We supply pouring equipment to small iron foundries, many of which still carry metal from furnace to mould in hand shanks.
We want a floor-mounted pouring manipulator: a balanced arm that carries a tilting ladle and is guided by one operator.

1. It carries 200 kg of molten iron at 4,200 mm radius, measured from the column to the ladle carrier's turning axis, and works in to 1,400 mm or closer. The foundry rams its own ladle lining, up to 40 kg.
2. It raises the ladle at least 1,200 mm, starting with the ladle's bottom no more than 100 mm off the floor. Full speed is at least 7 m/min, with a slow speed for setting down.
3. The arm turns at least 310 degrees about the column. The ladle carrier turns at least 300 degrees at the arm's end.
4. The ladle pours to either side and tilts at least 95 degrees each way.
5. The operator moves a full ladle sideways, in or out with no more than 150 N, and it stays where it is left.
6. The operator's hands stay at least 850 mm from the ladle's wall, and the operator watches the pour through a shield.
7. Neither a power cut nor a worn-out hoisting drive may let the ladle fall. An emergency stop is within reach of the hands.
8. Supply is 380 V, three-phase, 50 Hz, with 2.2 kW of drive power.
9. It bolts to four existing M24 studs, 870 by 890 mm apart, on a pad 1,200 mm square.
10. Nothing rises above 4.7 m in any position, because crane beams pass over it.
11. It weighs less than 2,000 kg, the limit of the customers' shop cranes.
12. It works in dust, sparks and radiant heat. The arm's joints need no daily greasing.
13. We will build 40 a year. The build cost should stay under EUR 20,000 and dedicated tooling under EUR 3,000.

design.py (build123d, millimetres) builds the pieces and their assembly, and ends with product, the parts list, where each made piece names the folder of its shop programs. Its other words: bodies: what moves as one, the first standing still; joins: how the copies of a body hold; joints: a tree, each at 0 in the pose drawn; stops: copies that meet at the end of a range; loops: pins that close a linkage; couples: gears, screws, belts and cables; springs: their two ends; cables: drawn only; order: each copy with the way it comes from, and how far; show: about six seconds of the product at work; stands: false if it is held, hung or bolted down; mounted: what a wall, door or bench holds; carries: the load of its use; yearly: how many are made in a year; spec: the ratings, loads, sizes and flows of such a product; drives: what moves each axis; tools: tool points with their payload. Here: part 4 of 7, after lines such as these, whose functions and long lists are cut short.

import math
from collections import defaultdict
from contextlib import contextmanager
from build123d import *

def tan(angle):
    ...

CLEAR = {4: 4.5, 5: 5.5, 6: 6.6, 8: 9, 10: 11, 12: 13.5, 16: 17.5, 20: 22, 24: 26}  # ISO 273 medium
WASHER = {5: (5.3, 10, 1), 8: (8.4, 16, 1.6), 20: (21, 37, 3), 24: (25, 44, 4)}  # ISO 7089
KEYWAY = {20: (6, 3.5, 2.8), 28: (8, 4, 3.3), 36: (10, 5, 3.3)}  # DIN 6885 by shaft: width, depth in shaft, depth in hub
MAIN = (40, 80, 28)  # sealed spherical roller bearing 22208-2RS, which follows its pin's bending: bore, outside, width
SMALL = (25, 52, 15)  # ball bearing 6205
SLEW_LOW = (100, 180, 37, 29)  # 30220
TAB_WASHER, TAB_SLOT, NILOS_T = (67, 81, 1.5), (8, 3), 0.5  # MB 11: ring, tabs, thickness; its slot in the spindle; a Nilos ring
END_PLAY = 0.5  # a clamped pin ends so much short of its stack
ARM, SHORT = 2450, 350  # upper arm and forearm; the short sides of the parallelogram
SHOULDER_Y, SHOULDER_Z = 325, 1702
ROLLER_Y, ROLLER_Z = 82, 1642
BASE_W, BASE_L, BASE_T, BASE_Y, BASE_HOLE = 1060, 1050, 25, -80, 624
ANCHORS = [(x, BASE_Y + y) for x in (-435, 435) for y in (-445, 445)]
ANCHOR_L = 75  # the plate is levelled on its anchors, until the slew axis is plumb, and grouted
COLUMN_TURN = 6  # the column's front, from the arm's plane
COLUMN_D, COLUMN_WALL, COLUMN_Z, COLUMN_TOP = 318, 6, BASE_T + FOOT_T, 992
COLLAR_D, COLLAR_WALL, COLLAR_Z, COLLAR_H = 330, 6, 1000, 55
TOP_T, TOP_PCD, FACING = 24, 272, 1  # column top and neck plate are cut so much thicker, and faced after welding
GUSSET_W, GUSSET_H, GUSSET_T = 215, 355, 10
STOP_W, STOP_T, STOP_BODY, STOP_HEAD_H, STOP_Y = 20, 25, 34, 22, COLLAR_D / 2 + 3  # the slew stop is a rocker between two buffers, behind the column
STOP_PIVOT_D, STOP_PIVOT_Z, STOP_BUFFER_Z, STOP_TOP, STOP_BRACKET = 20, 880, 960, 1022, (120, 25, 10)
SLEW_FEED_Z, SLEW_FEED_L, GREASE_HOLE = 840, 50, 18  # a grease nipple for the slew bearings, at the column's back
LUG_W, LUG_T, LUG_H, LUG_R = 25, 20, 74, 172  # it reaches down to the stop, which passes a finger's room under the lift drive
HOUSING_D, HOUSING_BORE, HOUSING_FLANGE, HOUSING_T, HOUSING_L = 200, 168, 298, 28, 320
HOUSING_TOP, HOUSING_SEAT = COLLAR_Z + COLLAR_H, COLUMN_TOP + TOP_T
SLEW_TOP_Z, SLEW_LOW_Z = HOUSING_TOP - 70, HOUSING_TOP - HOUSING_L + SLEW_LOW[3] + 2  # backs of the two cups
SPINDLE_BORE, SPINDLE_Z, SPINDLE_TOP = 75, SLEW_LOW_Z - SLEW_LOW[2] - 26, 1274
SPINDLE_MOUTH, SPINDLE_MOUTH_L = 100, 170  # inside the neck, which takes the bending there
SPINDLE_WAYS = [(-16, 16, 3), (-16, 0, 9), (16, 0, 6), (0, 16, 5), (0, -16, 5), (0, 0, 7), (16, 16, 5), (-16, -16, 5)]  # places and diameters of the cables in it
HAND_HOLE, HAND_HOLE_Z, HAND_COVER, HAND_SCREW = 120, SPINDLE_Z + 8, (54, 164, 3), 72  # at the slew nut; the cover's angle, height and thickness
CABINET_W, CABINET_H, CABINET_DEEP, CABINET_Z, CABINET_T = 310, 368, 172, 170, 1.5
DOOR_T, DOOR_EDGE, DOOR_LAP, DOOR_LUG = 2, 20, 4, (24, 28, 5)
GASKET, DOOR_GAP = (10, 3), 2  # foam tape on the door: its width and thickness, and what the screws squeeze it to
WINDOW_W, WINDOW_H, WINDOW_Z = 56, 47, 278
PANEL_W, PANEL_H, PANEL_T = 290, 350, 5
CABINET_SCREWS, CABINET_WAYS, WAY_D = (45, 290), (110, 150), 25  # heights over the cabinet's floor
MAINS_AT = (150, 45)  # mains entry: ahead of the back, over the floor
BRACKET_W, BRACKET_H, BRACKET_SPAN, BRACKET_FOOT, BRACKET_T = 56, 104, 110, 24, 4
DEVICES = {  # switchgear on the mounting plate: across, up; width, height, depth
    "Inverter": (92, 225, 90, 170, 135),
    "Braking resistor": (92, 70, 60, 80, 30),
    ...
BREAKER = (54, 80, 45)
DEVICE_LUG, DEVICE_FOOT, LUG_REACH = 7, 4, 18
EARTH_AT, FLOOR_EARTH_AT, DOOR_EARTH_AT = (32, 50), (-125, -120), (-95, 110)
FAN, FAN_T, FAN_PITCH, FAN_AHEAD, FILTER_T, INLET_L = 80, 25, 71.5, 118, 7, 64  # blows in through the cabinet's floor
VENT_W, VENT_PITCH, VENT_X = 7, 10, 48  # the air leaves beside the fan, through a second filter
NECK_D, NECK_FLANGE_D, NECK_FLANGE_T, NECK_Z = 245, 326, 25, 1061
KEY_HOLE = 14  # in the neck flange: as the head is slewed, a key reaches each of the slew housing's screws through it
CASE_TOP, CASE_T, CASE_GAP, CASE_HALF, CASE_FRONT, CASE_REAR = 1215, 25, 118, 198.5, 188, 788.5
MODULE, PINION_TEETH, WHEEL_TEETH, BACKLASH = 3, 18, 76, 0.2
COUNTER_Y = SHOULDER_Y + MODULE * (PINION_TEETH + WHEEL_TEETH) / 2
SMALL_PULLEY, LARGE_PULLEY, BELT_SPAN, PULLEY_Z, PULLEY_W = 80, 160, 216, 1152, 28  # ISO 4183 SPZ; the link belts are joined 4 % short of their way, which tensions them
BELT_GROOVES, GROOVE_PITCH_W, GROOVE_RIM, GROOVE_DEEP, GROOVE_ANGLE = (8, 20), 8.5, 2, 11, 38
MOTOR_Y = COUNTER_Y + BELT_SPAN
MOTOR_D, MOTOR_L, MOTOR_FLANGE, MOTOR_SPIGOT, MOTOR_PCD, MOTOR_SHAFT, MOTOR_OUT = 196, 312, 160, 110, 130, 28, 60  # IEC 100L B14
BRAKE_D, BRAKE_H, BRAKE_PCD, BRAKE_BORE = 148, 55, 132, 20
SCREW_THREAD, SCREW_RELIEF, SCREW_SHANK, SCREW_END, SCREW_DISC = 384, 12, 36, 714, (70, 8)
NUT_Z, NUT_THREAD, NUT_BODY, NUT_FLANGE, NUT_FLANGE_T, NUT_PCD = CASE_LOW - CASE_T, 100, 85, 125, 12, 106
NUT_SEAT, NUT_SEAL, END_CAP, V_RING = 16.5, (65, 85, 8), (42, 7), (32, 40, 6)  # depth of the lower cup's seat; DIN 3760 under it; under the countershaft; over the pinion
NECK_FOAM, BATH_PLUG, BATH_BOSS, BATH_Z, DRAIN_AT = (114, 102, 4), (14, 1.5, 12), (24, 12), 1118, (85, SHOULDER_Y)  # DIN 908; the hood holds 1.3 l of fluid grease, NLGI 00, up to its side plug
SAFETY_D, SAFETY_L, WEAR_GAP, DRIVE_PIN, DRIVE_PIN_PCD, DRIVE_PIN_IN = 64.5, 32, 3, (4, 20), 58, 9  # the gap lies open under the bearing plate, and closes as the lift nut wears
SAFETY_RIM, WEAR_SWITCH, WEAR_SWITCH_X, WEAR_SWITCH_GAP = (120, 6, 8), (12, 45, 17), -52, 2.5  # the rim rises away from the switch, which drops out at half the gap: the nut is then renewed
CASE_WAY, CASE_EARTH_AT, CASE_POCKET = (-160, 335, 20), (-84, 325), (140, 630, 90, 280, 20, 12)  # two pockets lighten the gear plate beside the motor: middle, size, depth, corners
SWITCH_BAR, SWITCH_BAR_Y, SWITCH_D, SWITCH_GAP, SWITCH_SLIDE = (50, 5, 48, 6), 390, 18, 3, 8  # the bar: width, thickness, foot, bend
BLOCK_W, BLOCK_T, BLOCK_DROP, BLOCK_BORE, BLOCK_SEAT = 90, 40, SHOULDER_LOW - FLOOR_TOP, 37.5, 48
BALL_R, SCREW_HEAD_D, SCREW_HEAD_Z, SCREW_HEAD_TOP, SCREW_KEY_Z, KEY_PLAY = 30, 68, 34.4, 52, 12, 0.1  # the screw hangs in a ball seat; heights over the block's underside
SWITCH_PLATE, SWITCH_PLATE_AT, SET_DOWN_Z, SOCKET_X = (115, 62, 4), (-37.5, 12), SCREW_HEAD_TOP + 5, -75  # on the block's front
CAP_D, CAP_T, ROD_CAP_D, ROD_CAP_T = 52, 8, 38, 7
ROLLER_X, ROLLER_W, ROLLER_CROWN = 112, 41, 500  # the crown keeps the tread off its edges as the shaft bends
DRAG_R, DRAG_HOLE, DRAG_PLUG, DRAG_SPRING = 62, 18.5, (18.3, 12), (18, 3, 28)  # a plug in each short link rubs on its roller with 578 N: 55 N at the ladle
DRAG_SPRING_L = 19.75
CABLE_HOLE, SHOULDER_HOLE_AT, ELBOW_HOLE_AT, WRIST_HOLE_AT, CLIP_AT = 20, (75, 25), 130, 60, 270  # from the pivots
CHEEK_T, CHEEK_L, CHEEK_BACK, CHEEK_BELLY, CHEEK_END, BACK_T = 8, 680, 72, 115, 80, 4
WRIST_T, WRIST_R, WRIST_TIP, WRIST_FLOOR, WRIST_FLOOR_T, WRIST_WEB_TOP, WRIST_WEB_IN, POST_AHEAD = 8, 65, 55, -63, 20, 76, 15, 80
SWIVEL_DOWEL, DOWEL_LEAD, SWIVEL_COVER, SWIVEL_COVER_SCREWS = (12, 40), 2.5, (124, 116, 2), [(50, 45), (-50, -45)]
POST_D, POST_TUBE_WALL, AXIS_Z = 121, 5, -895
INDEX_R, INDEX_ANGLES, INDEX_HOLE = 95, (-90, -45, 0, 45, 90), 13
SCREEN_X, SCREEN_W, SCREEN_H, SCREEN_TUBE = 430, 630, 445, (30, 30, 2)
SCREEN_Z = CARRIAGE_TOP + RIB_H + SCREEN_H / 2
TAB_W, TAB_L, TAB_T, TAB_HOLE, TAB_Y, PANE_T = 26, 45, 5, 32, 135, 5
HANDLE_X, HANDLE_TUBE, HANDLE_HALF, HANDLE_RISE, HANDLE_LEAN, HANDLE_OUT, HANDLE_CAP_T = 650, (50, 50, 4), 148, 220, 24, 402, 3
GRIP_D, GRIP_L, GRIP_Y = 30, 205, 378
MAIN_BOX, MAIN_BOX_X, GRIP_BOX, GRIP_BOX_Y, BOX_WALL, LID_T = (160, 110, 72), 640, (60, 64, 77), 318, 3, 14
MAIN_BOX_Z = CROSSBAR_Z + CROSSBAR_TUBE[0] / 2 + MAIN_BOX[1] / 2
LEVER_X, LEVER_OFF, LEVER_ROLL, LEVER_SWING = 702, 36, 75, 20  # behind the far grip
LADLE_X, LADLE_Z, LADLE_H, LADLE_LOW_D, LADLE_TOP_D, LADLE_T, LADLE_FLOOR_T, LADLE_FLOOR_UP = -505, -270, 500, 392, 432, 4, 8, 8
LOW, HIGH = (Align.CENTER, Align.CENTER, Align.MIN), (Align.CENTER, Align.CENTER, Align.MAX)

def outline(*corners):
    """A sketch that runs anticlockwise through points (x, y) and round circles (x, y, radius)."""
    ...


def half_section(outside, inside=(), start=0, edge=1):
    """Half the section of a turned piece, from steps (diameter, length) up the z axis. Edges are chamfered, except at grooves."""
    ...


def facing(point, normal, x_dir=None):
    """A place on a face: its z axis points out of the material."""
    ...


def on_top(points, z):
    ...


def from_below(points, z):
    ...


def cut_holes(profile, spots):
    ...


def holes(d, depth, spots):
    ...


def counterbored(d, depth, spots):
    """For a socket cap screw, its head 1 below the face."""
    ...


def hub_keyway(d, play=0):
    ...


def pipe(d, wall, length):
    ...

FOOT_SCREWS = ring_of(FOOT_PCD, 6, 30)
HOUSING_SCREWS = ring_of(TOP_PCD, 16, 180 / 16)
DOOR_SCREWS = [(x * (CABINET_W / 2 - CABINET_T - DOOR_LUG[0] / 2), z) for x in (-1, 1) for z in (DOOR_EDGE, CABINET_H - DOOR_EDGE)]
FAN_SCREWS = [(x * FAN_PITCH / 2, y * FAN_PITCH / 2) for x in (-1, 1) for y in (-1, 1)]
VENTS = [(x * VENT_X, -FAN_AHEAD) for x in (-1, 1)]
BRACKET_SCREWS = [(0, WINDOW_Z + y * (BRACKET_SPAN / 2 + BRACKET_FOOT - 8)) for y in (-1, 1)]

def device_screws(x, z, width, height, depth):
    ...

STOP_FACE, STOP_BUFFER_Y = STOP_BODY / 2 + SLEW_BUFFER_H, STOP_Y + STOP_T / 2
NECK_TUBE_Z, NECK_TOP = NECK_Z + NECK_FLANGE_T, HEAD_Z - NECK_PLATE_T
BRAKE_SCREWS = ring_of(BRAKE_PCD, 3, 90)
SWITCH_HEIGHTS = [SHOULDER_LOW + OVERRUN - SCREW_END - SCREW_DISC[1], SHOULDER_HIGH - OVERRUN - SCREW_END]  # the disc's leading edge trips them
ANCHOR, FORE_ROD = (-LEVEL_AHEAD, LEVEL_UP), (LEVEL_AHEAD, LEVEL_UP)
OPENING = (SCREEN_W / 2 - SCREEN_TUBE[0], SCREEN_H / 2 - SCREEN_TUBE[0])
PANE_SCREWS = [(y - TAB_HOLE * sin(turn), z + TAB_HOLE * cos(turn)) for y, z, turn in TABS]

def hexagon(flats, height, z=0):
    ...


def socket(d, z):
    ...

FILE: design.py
def make_motor_cowl():
    with BuildPart() as cowl:
        with Locations((0, 0, MOTOR_L)):
            Cylinder(MOTOR_D / 2, 78, align=HIGH)
        fillet(cowl.edges().filter_by(GeomType.CIRCLE).sort_by(Axis.Z)[-1], 20)
        offset(amount=-2, openings=cowl.faces().sort_by(Axis.Z)[0])
        with BuildSketch(Plane.XY.offset(MOTOR_L)):
            for r in (70, 58, 46, 34, 22):
                Circle(r + 3.5)
                Circle(r - 3.5, mode=Mode.SUBTRACT)
            with PolarLocations(0, 3):
                Rectangle(MOTOR_D, 8, mode=Mode.SUBTRACT)
        extrude(amount=-3, mode=Mode.SUBTRACT)  # air grille
    return cowl.part


def make_motor_rotor():
    with BuildPart() as rotor:
        revolve(half_section([(MOTOR_SHAFT, MOTOR_OUT + 75.5), (100, 139), (MOTOR_SHAFT, 40), (40, 32)], start=-MOTOR_OUT), Axis.Z)
        with Locations((MOTOR_SHAFT / 2 - 0.5, 0, -MOTOR_OUT / 2)):
            Box(7, KEYWAY[MOTOR_SHAFT][0], 50)  # key
        with Locations((0, 0, 270)):
            with PolarLocations(45, 7):
                Box(56, 3, 30)  # fan
    return rotor.part


def make_brake_body():
    """Friction flange, armature and spring-loaded magnet, from z = 0."""
    with BuildPart() as body:
        revolve(half_section([(BRAKE_D, BRAKE_H)], [(44, 9), (116, 10.1), (44, BRAKE_H - 19.1)], edge=0.5), Axis.Z)
        counterbored(6, BRAKE_H, on_top(BRAKE_SCREWS, BRAKE_H))
    return body.part


def make_brake_rotor():
    with BuildPart() as rotor:
        revolve(half_section([(40, 4.05), (114, 10), (40, 16)], [(BRAKE_BORE, 30.05)], 5, 0.5), Axis.Z)
        hub_keyway(BRAKE_BORE)
    return rotor.part


def make_belt():
    """SPZ section about z = 0, from the large pulley at the origin to the small one on +Y; its links are drawn as one band"""
    half = lambda up: GROOVE_PITCH_W / 2 + up * tan(GROOVE_ANGLE / 2) - 0.01
    loop = lambda up, z: Pos(0, 0, z) * outline((0, 0, LARGE_PULLEY / 2 + up), (0, BELT_SPAN, SMALL_PULLEY / 2 + up))
    with BuildPart() as belt:
        extrude(loop(1.8, 0), half(1.8), both=True)
        loft([loop(1.8, -half(1.8)), loop(-6, -half(-6)), loop(-6, half(-6)), loop(1.8, half(1.8))], ruled=True, mode=Mode.SUBTRACT)
    return belt.part


def make_limit_switch():
    """Senses at z = 0."""
    with BuildPart() as switch:
        revolve(half_section([(SWITCH_D, 52), (9, 10)], edge=0.5), Axis.Z)
    return switch.part


def make_thin_nut(d, flats, height):
    with BuildPart() as nut:
        add(hexagon(flats, height))
        Hole(d / 2)
    return nut.part


def make_wear_switch():
    """Senses at z = 0."""
    with BuildPart() as switch:
        revolve(half_section([WEAR_SWITCH[:2], (8, 8)], edge=0.5), Axis.Z)
    return switch.part


def make_v_ring():
    """It is stretched over its shaft. Its back is z = 0, and its lip is drawn as it lies on the lid."""
    r, out, width = V_RING[0] / 2 - 0.4, V_RING[1] / 2, V_RING[2]
    with BuildPart() as seal:
        with BuildSketch(Plane.XZ):
            Polygon((r, 0), (out, 0), (out, 0.6 * width), (r + 1.2, 0.6 * width), (out, width - 0.7), (out, width), (out - 0.8, width), (r, 0.75 * width), align=None)
        revolve(axis=Axis.Z)
    return seal.part


def make_end_cap():
    d, width = END_CAP
    with BuildPart() as cap:
        revolve(half_section([(d, width)], edge=0.5), Axis.Z)
        holes(d - 4, width - 2, [Pos(0, 0, width)])
    return cap.part


def make_neck_foam():
    return pipe(NECK_FOAM[0], (NECK_FOAM[0] - NECK_FOAM[1]) / 2, NECK_FOAM[2])


def make_bath_plug():
    """Its sealing ring seats on z = 0."""
    d, _, length = BATH_PLUG
    with BuildPart() as plug:
        revolve(half_section([(d, length), (d + 5, 4)], start=-length, edge=0.5), Axis.Z)
        socket(0.6 * d, 4)
    return plug.part


def make_device(width, height, depth, nose=0):
    """Switchgear on a foot with two fixing lugs, a row of screw terminals above and below."""
    with BuildPart() as device:
        Box(width, height, depth - 12, align=LOW)
        Box(width, min(height - 26, 45) if nose else height - 26, depth + nose, align=LOW)
        Box(16, height + 4 * DEVICE_LUG - 2, DEVICE_FOOT, align=LOW)
        holes(CLEAR[4], DEVICE_FOOT, on_top(device_screws(0, 0, width, height, depth), DEVICE_FOOT))
        poles = int(width // 15)
        holes(6, 4, on_top([((k - (poles - 1) / 2) * 14, y * (height / 2 - 6.5)) for k in range(poles) for y in (-1, 1)], depth - 12))
    return device.part


def make_breaker():
    nose = CABINET_DEEP + DOOR_GAP + DOOR_T + 3 - CABINET_T - PANEL_T - BRACKET_H - BREAKER[2]
    with BuildPart() as breaker:
        add(make_device(*BREAKER, nose))
        with Locations((0, -8, BREAKER[2] + nose)):
            Box(46, 9, 7, align=LOW)  # toggle
    return breaker.part


def make_fan():
    """Frame, motor and impeller as one; it blows along +Z."""
    with BuildPart() as fan:
        with BuildSketch():
            RectangleRounded(FAN, FAN, 4)
            Circle(FAN / 2 - 2, mode=Mode.SUBTRACT)
        extrude(amount=FAN_T)
        with Locations((0, 0, FAN_T - 3)):
            Box(FAN - 2, 4, 3, align=LOW)
            Box(4, FAN - 2, 3, align=LOW)
        with Locations((0, 0, 3)):
            Cylinder(16, FAN_T - 3, align=LOW)
        with Locations((0, 0, 12)):
            with PolarLocations(25, 7):
                Box(22, 20, 1.2, rotation=(40, 0, 0))
        holes(CLEAR[4], FAN_T, on_top(FAN_SCREWS, FAN_T))
    return fan.part


def make_fan_filter():
    """Frame and snap-on grille as one; the mat between them is not drawn"""
    with BuildPart() as frame:
        with BuildSketch():
            RectangleRounded(FAN + 4, FAN + 4, 4)
            with GridLocations(0, VENT_PITCH, 1, 7):
                SlotOverall(INLET_L, VENT_W, mode=Mode.SUBTRACT)
            with Locations(*FAN_SCREWS):
                Circle(CLEAR[4] / 2, mode=Mode.SUBTRACT)
        extrude(amount=FILTER_T)
    return frame.part


def make_earth_lug():
    """A ring for M5; its barrel points along -Y."""
    with BuildPart() as lug:
        extrude(outline((0, 0, 5), (-2, -10), (2, -10)), 1)
        Hole(WASHER[5][0] / 2)
        with BuildSketch(Plane.XZ.offset(9)):
            with Locations((0, 2.4)):
                Circle(2.4)
        extrude(amount=LUG_REACH - 9)
    return lug.part


def make_grommet(d, bore, length):
    """Its rim lies on z = 0."""
    with BuildPart() as grommet:
        revolve(half_section([(d, length), (d + 6, 2)], [(bore, length + 2)], -length, 0.5), Axis.Z)
    return grommet.part


def make_hole_plug():
    """Its rim lies on z = 0."""
    with BuildPart() as plug:
        revolve(half_section([(KEY_HOLE, 8), (KEY_HOLE + 3, 1.5)], start=-8, edge=0.5), Axis.Z)
    return plug.part


def make_spindle_bush():
    """Split, so that it goes round the cables; it grips each, and they twist below it."""
    with BuildPart() as bush:
        revolve(half_section([(SPINDLE_MOUTH + 6, 25), (SPINDLE_MOUTH + 15, 3)], start=-25), Axis.Z)
        for x, y, d in SPINDLE_WAYS:
            holes(d + 0.2, 28, [Pos(x, y, 3)])
    return bush.part


def make_bowden_adjuster():
    """A hollow M6 screw with its lock nut, which seats on z = 0; the sheath ends in its socket."""
    with BuildPart() as adjuster:
        revolve(half_section([(6, 13), (10, 12)], start=-6, edge=0.5), Axis.Z)
        add(hexagon(10, 3))
        cut_holes([(2.7, -9), (1.25, -9), (1.25, -25), (0, -25)], [Pos(0, 0, 19)])
    return adjuster.part


def make_gland(d, bore):
    """Its seat is z = 0, its thread points down."""
    with BuildPart() as gland:
        revolve(half_section([(d, 16), (d + 3, 0.8 * d)], start=-9, edge=0.8), Axis.Z)
        add(hexagon(d + 4, 5))
        Hole(bore / 2)
    return gland.part


def make_panel_nut(d):
    with BuildPart() as nut:
        add(hexagon(d + 4, 3))
        Hole(d / 2)
    return nut.part


def make_blanking_plug():
    with BuildPart() as plug:
        revolve(half_section([(20, 9), (25, 3)], start=-9, edge=0.6), Axis.Z)
    return plug.part


def box_corners(size):
    return [(x * (size[0] / 2 - 6), y * (size[1] / 2 - 6)) for x in (-1, 1) for y in (-1, 1)]


def box_half(size, depth):
    """A tray of a moulded enclosure, open at +Z, with a boss in each corner."""
    with BuildPart(mode=Mode.PRIVATE) as tray:
        with BuildSketch():
            RectangleRounded(size[0], size[1], 4)
        extrude(amount=depth)
        with BuildSketch(Plane.XY.offset(BOX_WALL)):
            Rectangle(size[0] - 2 * BOX_WALL, size[1] - 2 * BOX_WALL)
            with Locations(*box_corners(size)):
                Rectangle(10, 10, mode=Mode.SUBTRACT)
        extrude(amount=depth, mode=Mode.SUBTRACT)
    return tray.part


MAIN_BOX_GLANDS = [facing((x * MAIN_BOX[0] / 2, -5, 25), (x, 0, 0)) for x in (-1, 1)] + [facing((0, -MAIN_BOX[1] / 2, 45), (0, -1, 0))]
GRIP_BOX_GLAND = facing((-GRIP_BOX[0] / 2, 0, 28), (-1, 0, 0))
PUSH_BUTTONS = [(0, y * 12) for y in (-1, 1)]


def make_box(size, screws, glands):
    with BuildPart() as box:
        add(box_half(size, size[2] - LID_T))
        holes(4, 12, on_top(box_corners(size), size[2] - LID_T))
        holes(CLEAR[4], BOX_WALL, on_top(screws, BOX_WALL))
        holes(12, BOX_WALL, glands)
    return box.part


def make_lid(size, d, buttons):
    """Its outside is z = 0, and it is open toward +Z."""
    with BuildPart() as lid:
        add(box_half(size, LID_T))
        cut_holes([(4, -4.5), (CLEAR[4] / 2, -4.5), (CLEAR[4] / 2, -LID_T), (0, -LID_T)], from_below(box_corners(size), 0))
        holes(d + 0.3, BOX_WALL, from_below(buttons, 0))
    return lid.part


def make_switch_body(d, bezel, rim, depth):
    """A panel switch: the panel's front is z = 0, its contacts lie behind."""
    with BuildPart() as body:
        revolve(half_section([(d - 2, depth - 12), (d, 12), (bezel, rim)], start=-depth, edge=0.6), Axis.Z)
    return body.part


def make_selector_handle():
    with BuildPart() as handle:
        Cylinder(11.5, 3, align=LOW)
        with BuildSketch(Plane.XY.offset(3)):
            with Locations((0, -8)):
                RectangleRounded(8, 42, 3.5)
        extrude(amount=14, taper=3)
    return handle.part


def make_button_head(d, height):
    with BuildPart() as head:
        revolve(half_section([(10, height / 3), (d, 2 * height / 3)], edge=1), Axis.Z)
    return head.part


def make_pane():
    with BuildPart() as pane:
        with BuildSketch():
            RectangleRounded(2 * OPENING[0] - 8, 2 * OPENING[1] - 8, 8)
            with Locations(*PANE_SCREWS):
                Circle(3.25, mode=Mode.SUBTRACT)
        extrude(amount=PANE_T)
    return pane.part


CLAMP_SCREW = (-13, LEVER_OFF + GRIP_D / 2 + 8)


def make_lever_clamp():
    """About the lever's pivot, which is Z; X runs along the grip and Y up."""
    rise = LEVER_OFF
    with BuildPart() as clamp:
        with BuildSketch(Plane.YZ.offset(-22)):
            with Locations((rise, 0)):
                Circle(GRIP_D / 2 + 5)
                Rectangle(GRIP_D - 2, 14, align=(Align.MIN, Align.CENTER))
        extrude(amount=18)
        extrude(outline((-22, rise - 15), (-30, -15), (-30, -40), (-14, -40), (0, 0, 9), (-4, rise - 15)), 10, both=True)
        with Locations((-13, rise, 0)):
            Cylinder(GRIP_D / 2, 30, rotation=(0, 90, 0), mode=Mode.SUBTRACT)
        with Locations((10, -20, 0)):
            Box(44, 64, 8.4, mode=Mode.SUBTRACT)  # fork for the blade
        Cylinder(3, 20)  # pivot
        with Locations((-13, rise + GRIP_D / 2 + 5, 0)):
            Box(20, GRIP_D, 2, mode=Mode.SUBTRACT)  # slit
        cut_holes([(CLEAR[5] / 2, -7), (2.5, -7), (2.5, -14), (0, -14)], [Pos(*CLAMP_SCREW, 7)])
    return clamp.part


def make_lever_blade():
    with BuildPart() as blade:
        extrude(outline((0, 0, 8), (-2, -34, 6), (16, -22), (70, -30), (148, -62, 4), (74, -22), (22, -6)), 4, both=True)
        Hole(3.05)
    return blade.part


# ================================================================ assembly, in the order of the work
PLACES, BODIES, JOINS, SCREWS, ORDER = defaultdict(list), defaultdict(list), [], {}, [[]]
UP, DOWN, RIGHT, LEFT, REAR, AHEAD = (0, 0, 1), (0, 0, -1), (1, 0, 0), (-1, 0, 0), (0, 1, 0), (0, -1, 0)
FLIP, HANDS = Rot(180, 0, 0), ("left", "right")


def turned(place, way):
    """A direction of a placed piece, in the product."""
    return [round(c, 4) for c in (place * Pos(way)).position - place.position]


def spot(place, *point):
    return [round(c, 2) for c in (place * Pos(*point)).position]


def lay(body, name, places):
    """Sets copies of a piece on a body, and gives their names."""
    places = places if isinstance(places, list) else [places]
    copies = [f"{name}-{len(PLACES[name]) + k + 1}" for k in range(len(places))]
    PLACES[name] += places
    BODIES[body] += copies
    return copies


def join(copies, others, kind="weld"):
    """MAG fillet welds, unless another kind is named. Lists of one length are joined in pairs."""
    pairs = zip(copies, others) if len(copies) == len(others) else [(a, b) for a in copies for b in others]
    JOINS.extend([a, b, kind] for a, b in pairs)


def bring(copies, way, travel):
    ORDER[-1].append({"put": copies, "from": list(way), "travel": travel})


def put(body, name, places, way=UP, travel=40, weld=(), press=()):
    """Lays copies and brings them in, each from `way` in its own axes."""
    copies = lay(body, name, places)
    for copy, place in zip(copies, PLACES[name][-len(copies):]):
        bring([copy], turned(place, way), travel)
    join(copies, weld)
    join(copies, press, "press")
    return copies


def put_unit(parts, places, way=UP, travel=40):
    """The parts of a bought unit, as (body, name), go in together."""
    units = []
    for place in places if isinstance(places, list) else [places]:
        units.append([lay(body, name, place)[0] for body, name in parts])
        bring(units[-1], turned(place, way), travel)
    return units


@contextmanager
def built_aside(name, way=UP, travel=100, path=None):
    ORDER.append([])
    yield
    steps = ORDER.pop()
    ORDER[-1] += [{"group": name, "steps": steps}, {"put": ["@" + name], **({"path": path} if path else {"from": list(way), "travel": travel})}]


def screw(body, kind, d, length, places):
    name = f"{kind} M{d}x{length}"
    SCREWS[name] = kind, d, length
    return put(body, name, places, UP, length + 2)


def fit_bearing(kind, outer, inner, places, way=UP, travel=30, seats=(), shaft=()):
    """The outer rings are pressed into `seats`, the inner rings onto `shaft`."""
    rings = put_unit([(outer, f"{kind} outer ring"), (inner, f"{kind} inner ring")], places, way, travel)
    join([outer for outer, _ in rings], seats, "press")
    join([inner for _, inner in rings], shaft, "press")


def fit_clip(body, place, housing):
    join(put(body, "Bore circlip", place, UP, 15), housing, "snap")


def fit_earth(body, place, stud=False):
    """A lug between a toothed and a plain washer, on bare metal, under a locked screw or a stud's nut."""
    for k, name in enumerate(("Lock washer", "Earth lug", "Washer M5")):
        put(body, name, place * Pos(0, 0, k * WASHER[5][2]), UP, 12)
    top = place * Pos(0, 0, 3 * WASHER[5][2])
    if stud:
        put(body, "Nut M5", top, UP, 10)
    else:
        put(body, "Lock washer", top, UP, 12)
        screw(body, "Earth screw", 5, 8, top * Pos(0, 0, WASHER[5][2]))


def fit_grease(body, name, place, length):
    put(body, name, place, UP, length + 20)
    put(body, "Grease nipple", place * Pos(0, 0, length), UP, 20)


def fit_socket(body, place, t):
    """A socket in a panel that thick, with its nut behind."""
    put(body, "Socket", place, UP, 20)
    put(body, "Gland nut M16", place * FLIP * Pos(0, 0, t), UP, 15)


def cap_pin(body, places, bearing=MAIN):
    name, t, d = ("Pin cap", CAP_T, 10) if bearing == MAIN else ("Rod pin cap", ROD_CAP_T, 8)
    put(body, name, places, UP, 12)
    screw(body, "Countersunk screw", d, 25 if d == 10 else 20, [place * Pos(0, 0, t) for place in places])


def at(frame, points, z=0):
    return [frame * Pos(x, y, z) for x, y in points]


def within(frame, places):
    return [frame * place for place in places]


def outward(frame, z):
    """Two places z from a link's middle, each facing away from it."""
    return [frame * Pos(0, 0, z), frame * FLIP * Pos(0, 0, z)]


def inward(frame, z):
    return [place * FLIP for place in outward(frame, z)]


def put_plates(body, name, frame, z, t, weld=()):
    """Two plates the same way up, their inner faces z from the middle."""
    copies = put(body, name, frame * Pos(0, 0, z)) + put(body, name, frame * Pos(0, 0, -z - t), DOWN)
    join(copies, weld)
    return copies


def across(x):
    """The end of a link's section at X = x."""
    return facing((x, 0, 0), RIGHT, REAR)


# ---------------------------------------------------------------- the pantograph's pose
ARM_PLANE = facing((0, 0, 0), LEFT, AHEAD)
SHOULDER, ROLLER = Vector(-SHOULDER_Y, SHOULDER_Z), Vector(-ROLLER_Y, ROLLER_Z)
SLOPE = math.degrees(math.atan2((ROLLER - SHOULDER).Y, (ROLLER - SHOULDER).X))
SPREAD = math.degrees(math.acos((ROLLER - SHOULDER).length / 2 / SHORT))
UPPER_ANGLE, FORE_ANGLE = SLOPE + SPREAD, SLOPE - SPREAD
SLIDER = ARM_PLANE * Pos(SHOULDER)
UPPER = SLIDER * Rot(0, 0, UPPER_ANGLE)
LINK = UPPER * Pos(SHORT, 0) * Rot(0, 0, FORE_ANGLE - UPPER_ANGLE)
LOWER = ARM_PLANE * Pos(ROLLER) * Rot(0, 0, UPPER_ANGLE)
DRAG_SEAT = Pos(SHORT - DRAG_R, 0, ROLLER_X - DRAG_PLUG[1] - DRAG_SPRING_L)
ELBOW = UPPER * Pos(ARM, 0) * Rot(0, 0, -UPPER_ANGLE)
FORE = ELBOW * Rot(0, 0, FORE_ANGLE)
WRIST = FORE * Pos(ARM, 0) * Rot(0, 0, -FORE_ANGLE)
REAR_ROD, FRONT_ROD = SLIDER * Pos(*ANCHOR) * Rot(0, 0, UPPER_ANGLE), ELBOW * Pos(*FORE_ROD) * Rot(0, 0, FORE_ANGLE)
POST = WRIST * Pos(POST_AHEAD, 0) * Rot(-90, 0, 0)  # X ahead, Z up
CAR = Pos(spot(POST, 0, 0, AXIS_Z))  # on the tilt axis, under the post
SHAFT = CAR * facing((0, 0, 0), RIGHT, UP)
LATCH = SHAFT * Pos(-INDEX_R, 0)
HANDLE, SCREEN = CAR * across(HANDLE_X), CAR * Pos(0, 0, SCREEN_Z) * across(SCREEN_X)
LADLE = CAR * Pos(LADLE_X, 0, LADLE_Z)
LEVER = CAR * Pos(LEVER_X, GRIP_Y, HANDLE_RISE) * Rot(LEVER_ROLL, 0, 0) * facing((0, 0, -LEVER_OFF), AHEAD, RIGHT)
COLUMN = Rot(0, 0, COLUMN_TURN)
ROCKER, STOP_HALVES = COLUMN * facing((0, STOP_Y, STOP_PIVOT_Z), REAR, LEFT), [COLUMN * Pos(0, 0, STOP_BUFFER_Z) * Rot(0, a, 0) for a in (0, 180)]
CABINET = COLUMN * Pos(0, -COLUMN_D / 2, CABINET_Z)
BACK_WALL = CABINET * facing((0, -CABINET_T, 0), AHEAD, RIGHT)
PANEL, DOOR = BACK_WALL * Pos(0, 0, PANEL_T), BACK_WALL * Pos(0, 0, CABINET_DEEP + DOOR_GAP - CABINET_T)
SIDES = across(0)  # X and Y are the product's y and z
NUT, COUNTER, MOTOR = Pos(0, SHOULDER_Y) * Rot(0, 0, 90), Pos(0, COUNTER_Y), Pos(0, MOTOR_Y, CASE_TOP)
NUT_CAP = Pos(0, SHOULDER_Y, CASE_TOP)
PINION = COUNTER * Rot(0, 0, 180 / PINION_TEETH - 90)  # a tooth of the wheel stands in a gap of the pinion
BLOCK, DISC = Pos(0, SHOULDER_Y, SHOULDER_Z - BLOCK_DROP), Pos(0, SHOULDER_Y, SHOULDER_Z - SCREW_END) * FLIP
SWITCHES = [facing((0, SHOULDER_Y + SCREW_DISC[0] / 2 + SWITCH_GAP, z), REAR) for z in SWITCH_HEIGHTS]
WEAR_SWITCH_AT = Pos(WEAR_SWITCH_X, SHOULDER_Y, NUT_Z - WEAR_GAP - sum(SAFETY_RIM[1:]) - WEAR_SWITCH_GAP) * FLIP
BLOCK_FRONT = BLOCK * facing((0, -BLOCK_W / 2, 0), AHEAD, RIGHT)
SET_DOWN = BLOCK * facing((0, -SCREW_HEAD_D / 2 - SWITCH_GAP, SET_DOWN_Z), AHEAD)
SOCKETS = [BLOCK_FRONT * Pos(SOCKET_X, SET_DOWN_Z) * FLIP, POST * Pos(0, 0, WRIST_FLOOR + SWIVEL_COVER[2])]  # the arm's and the carriage's cables part here
CLIP = FORE * facing((CLIP_AT, CHEEK_BACK, 0), AHEAD, UP)
ENTRIES = [CABINET * facing((x * CABINET_W / 2, -MAINS_AT[0], MAINS_AT[1]), (x, 0, 0)) for x in (1, -1)]
(FAN_AT, OUTLET_AT), HAND_COVER_AT = [CABINET * Pos(*vent) for vent in VENTS], COLUMN * Pos(0, 0, HAND_HOLE_Z) * Rot(0, 0, 90)
EARTHS = [PANEL * Pos(*EARTH_AT), Pos(*CASE_EARTH_AT, CASE_TOP), CABINET * Pos(*FLOOR_EARTH_AT, CABINET_T) * Rot(0, 0, 180), DOOR * Pos(*DOOR_EARTH_AT) * Rot(0, 180, 0)]
MAIN_BOX_AT = HANDLE * Pos(0, MAIN_BOX_Z, MAIN_BOX_X - HANDLE_X)
GRIP_BOXES = [HANDLE * Pos(x * GRIP_BOX_Y, HANDLE_RISE, HANDLE_TUBE[1] / 2) * Rot(0, 0, 90 - 90 * x) for x in (1, -1)]

# ---------------------------------------------------------------- base, column and slew bearings
put("base", "Base plate", Pos())
put("base", "Anchor stud", on_top(ANCHORS, ANCHOR_L), UP, 80)
put("base", "Washer M24", on_top(ANCHORS, BASE_T), UP, 60)
put("base", "Nut M24", on_top(ANCHORS, BASE_T + WASHER[24][2]), UP, 60)
with built_aside("column", UP, 60):
    foot = put("base", "Column foot", COLUMN * Pos(0, 0, BASE_T))
    column = put("base", "Column pipe", COLUMN * Pos(0, 0, COLUMN_Z), weld=foot)
    for name, angles in (("Gusset", (0, 60, 120, 180)), ("Short gusset", (240, 300))):
        join(put("base", name, [COLUMN * Rot(0, 0, a) * facing((COLUMN_D / 2, GUSSET_T / 2, COLUMN_Z), AHEAD, RIGHT) for a in angles], (1, 1, 0), weld=foot), column)
    top = put("base", "Column top", COLUMN * Pos(0, 0, COLUMN_TOP), weld=column)  # full-penetration butt weld, its root sealed from inside
    put("base", "Column collar", Pos(0, 0, COLLAR_Z), UP, 60, weld=top)
    put("base", "Stop pivot", ROCKER, weld=column)
    put("base", "Stop bracket", [half * Pos(0, 0, -STOP_BRACKET[1] / 2) for half in STOP_HALVES], REAR, weld=column)
    put("base", "Slew buffer", [half * facing((STOP_FACE, STOP_BUFFER_Y, 0), LEFT) for half in STOP_HALVES], UP, 12)
    put("base", "Slew stop", ROCKER, UP, 30)
    cap_pin("base", [ROCKER * Pos(0, 0, STOP_T + END_PLAY)], SMALL)
    housing = put("base", "Slew housing", COLUMN * Pos(0, 0, HOUSING_TOP), UP, HOUSING_L + 5)
    screw("base", "Cap screw", 12, 50, at(COLUMN, HOUSING_SCREWS, HOUSING_SEAT + HOUSING_T))
    fit_grease("base", "Short grease tube", COLUMN * facing((0, HOUSING_D / 2, SLEW_FEED_Z), REAR), SLEW_FEED_L)
    put("base", "Upper slew bearing cup", Pos(0, 0, SLEW_TOP_Z), UP, 80)
    put("base", "Lower slew bearing cup", Pos(0, 0, SLEW_LOW_Z) * FLIP, UP, SLEW_LOW_Z)
    put("head", "Upper slew bearing cone", Pos(0, 0, SLEW_TOP_Z), UP, 80)
    put("base", "Slew seal", Pos(0, 0, HOUSING_TOP) * FLIP, DOWN, press=housing)
    with built_aside("neck", UP, NECK_Z - SPINDLE_Z):
        spindle = put("head", "Spindle", Pos(0, 0, SPINDLE_Z))
        flange = put("head", "Neck flange", Pos(0, 0, NECK_Z), UP, 220, weld=spindle)
        neck = put("head", "Neck tube", Pos(0, 0, NECK_TUBE_Z), UP, 200, weld=flange)
        join(put("head", "Neck plate", Pos(0, 0, NECK_TOP), weld=neck), spindle)
        put("head", "Slew lug", facing((LUG_W / 2, 0, NECK_Z), LEFT, AHEAD), RIGHT, weld=flange)
        put("head", "Key hole plug", Pos(TOP_PCD / 2, 0, NECK_TUBE_Z), UP, 12, press=flange)
    put("head", "Lower slew bearing cone", Pos(0, 0, SLEW_LOW_Z) * FLIP, UP, SLEW_LOW_Z)
    put("head", "Nilos ring", Pos(0, 0, SLEW_LOW_Z) * FLIP, UP, SLEW_LOW_Z)
    put("head", "Slew lock nut", Pos(0, 0, SLEW_LOW_Z - SLEW_LOW[2] - NILOS_T) * FLIP, UP, SLEW_LOW_Z)
    put("head", "Spindle bush", COLUMN * Pos(0, 0, SPINDLE_TOP), press=spindle)
screw("base", "Countersunk screw", 16, 40, at(COLUMN, FOOT_SCREWS, COLUMN_Z))
put("base", "Hand hole cover", HAND_COVER_AT, RIGHT, 20)
screw("base", "Button screw", 6, 10, [HAND_COVER_AT * facing((COLUMN_D / 2 + HAND_COVER[2], 0, z), RIGHT) for z in (-HAND_SCREW, HAND_SCREW)])

# ---------------------------------------------------------------- cabinet
with built_aside("cabinet", turned(COLUMN, AHEAD), 240):
    box = put("base", "Cabinet body", CABINET)
    floor = put("base", "Cabinet floor", CABINET, DOWN, weld=box)
    put("base", "Cabinet lid", CABINET * Pos(0, 0, CABINET_H - CABINET_T), weld=box)
    put("base", "Door lug", at(DOOR, DOOR_SCREWS, -DOOR_GAP - DOOR_LUG[2]), weld=box)
    panel = put("base", "Mounting plate", BACK_WALL, UP, CABINET_DEEP)
    put("base", "Earth stud", EARTHS[2] * Pos(0, 0, -CABINET_T), DOWN, 15, press=floor)
    fit_earth("base", EARTHS[2], stud=True)
    for step in ORDER[-1][-4:]:  # in by the door's opening, then down over the stud
        del step["from"], step["travel"]
        step["path"] = [[0, 0, 40], [*[round(90 * c, 2) for c in turned(COLUMN, AHEAD)[:2]], 40]]
    for name, device in DEVICES.items():
        put("base", name, PANEL * Pos(*device[:2]), UP, CABINET_DEEP)
        screw("base", "Cap screw", 4, 8, at(PANEL, device_screws(*device), DEVICE_FOOT))
    put("base", "Fan", FAN_AT * Pos(0, 0, CABINET_T), AHEAD, FAN_AHEAD)
    put("base", "Fan filter", FAN_AT * FLIP, UP, 10)
    screw("base", "Button screw", 4, 40, within(FAN_AT, from_below(FAN_SCREWS, -FILTER_T)))
    put("base", "Fan nut", at(FAN_AT, FAN_SCREWS, CABINET_T + FAN_T), UP, 10)
    put("base", "Fan filter", OUTLET_AT * FLIP, UP, 10)
    screw("base", "Button screw", 4, 16, within(OUTLET_AT, from_below(FAN_SCREWS, -FILTER_T)))
    put("base", "Fan nut", at(OUTLET_AT, FAN_SCREWS, CABINET_T), UP, 10)
screw("base", "Cap screw", 6, 16, at(PANEL, [(0, z) for z in CABINET_SCREWS]))
put("base", "Cabinet grommet", at(PANEL, [(0, z) for z in CABINET_WAYS]), press=panel)
fit_earth("base", EARTHS[0])
put("base", "Breaker bracket", PANEL * Pos(0, WINDOW_Z), UP, CABINET_DEEP)
screw("base", "Cap screw", 4, 8, at(PANEL, BRACKET_SCREWS, BRACKET_T))
put("base", "Circuit breaker", PANEL * Pos(0, WINDOW_Z, BRACKET_H), UP, 70)
screw("base", "Cap screw", 4, 8, at(PANEL, device_screws(0, WINDOW_Z, *BREAKER), BRACKET_H + DEVICE_FOOT))
put("base", "Mains gland", ENTRIES[0], UP, 12)
put("base", "Blanking plug", ENTRIES[1], UP, 12)
put("base", "Gland nut M20", [entry * FLIP * Pos(0, 0, CABINET_T) for entry in ENTRIES], UP, 10)
with built_aside("door", turned(DOOR, UP), 40):
    door = put("base", "Cabinet door", DOOR)
    for name, z in (("Door gasket", CABINET_H / 2), ("Window seal", WINDOW_Z)):
        join(put("base", name, DOOR * Pos(0, z, -GASKET[1]), DOWN, 10), door, "glue")
    put("base", "Earth stud", EARTHS[3] * Pos(0, 0, -DOOR_T), DOWN, 15, press=door)
    fit_earth("base", EARTHS[3], stud=True)
screw("base", "Button screw", 5, 10, at(DOOR, DOOR_SCREWS, DOOR_T))
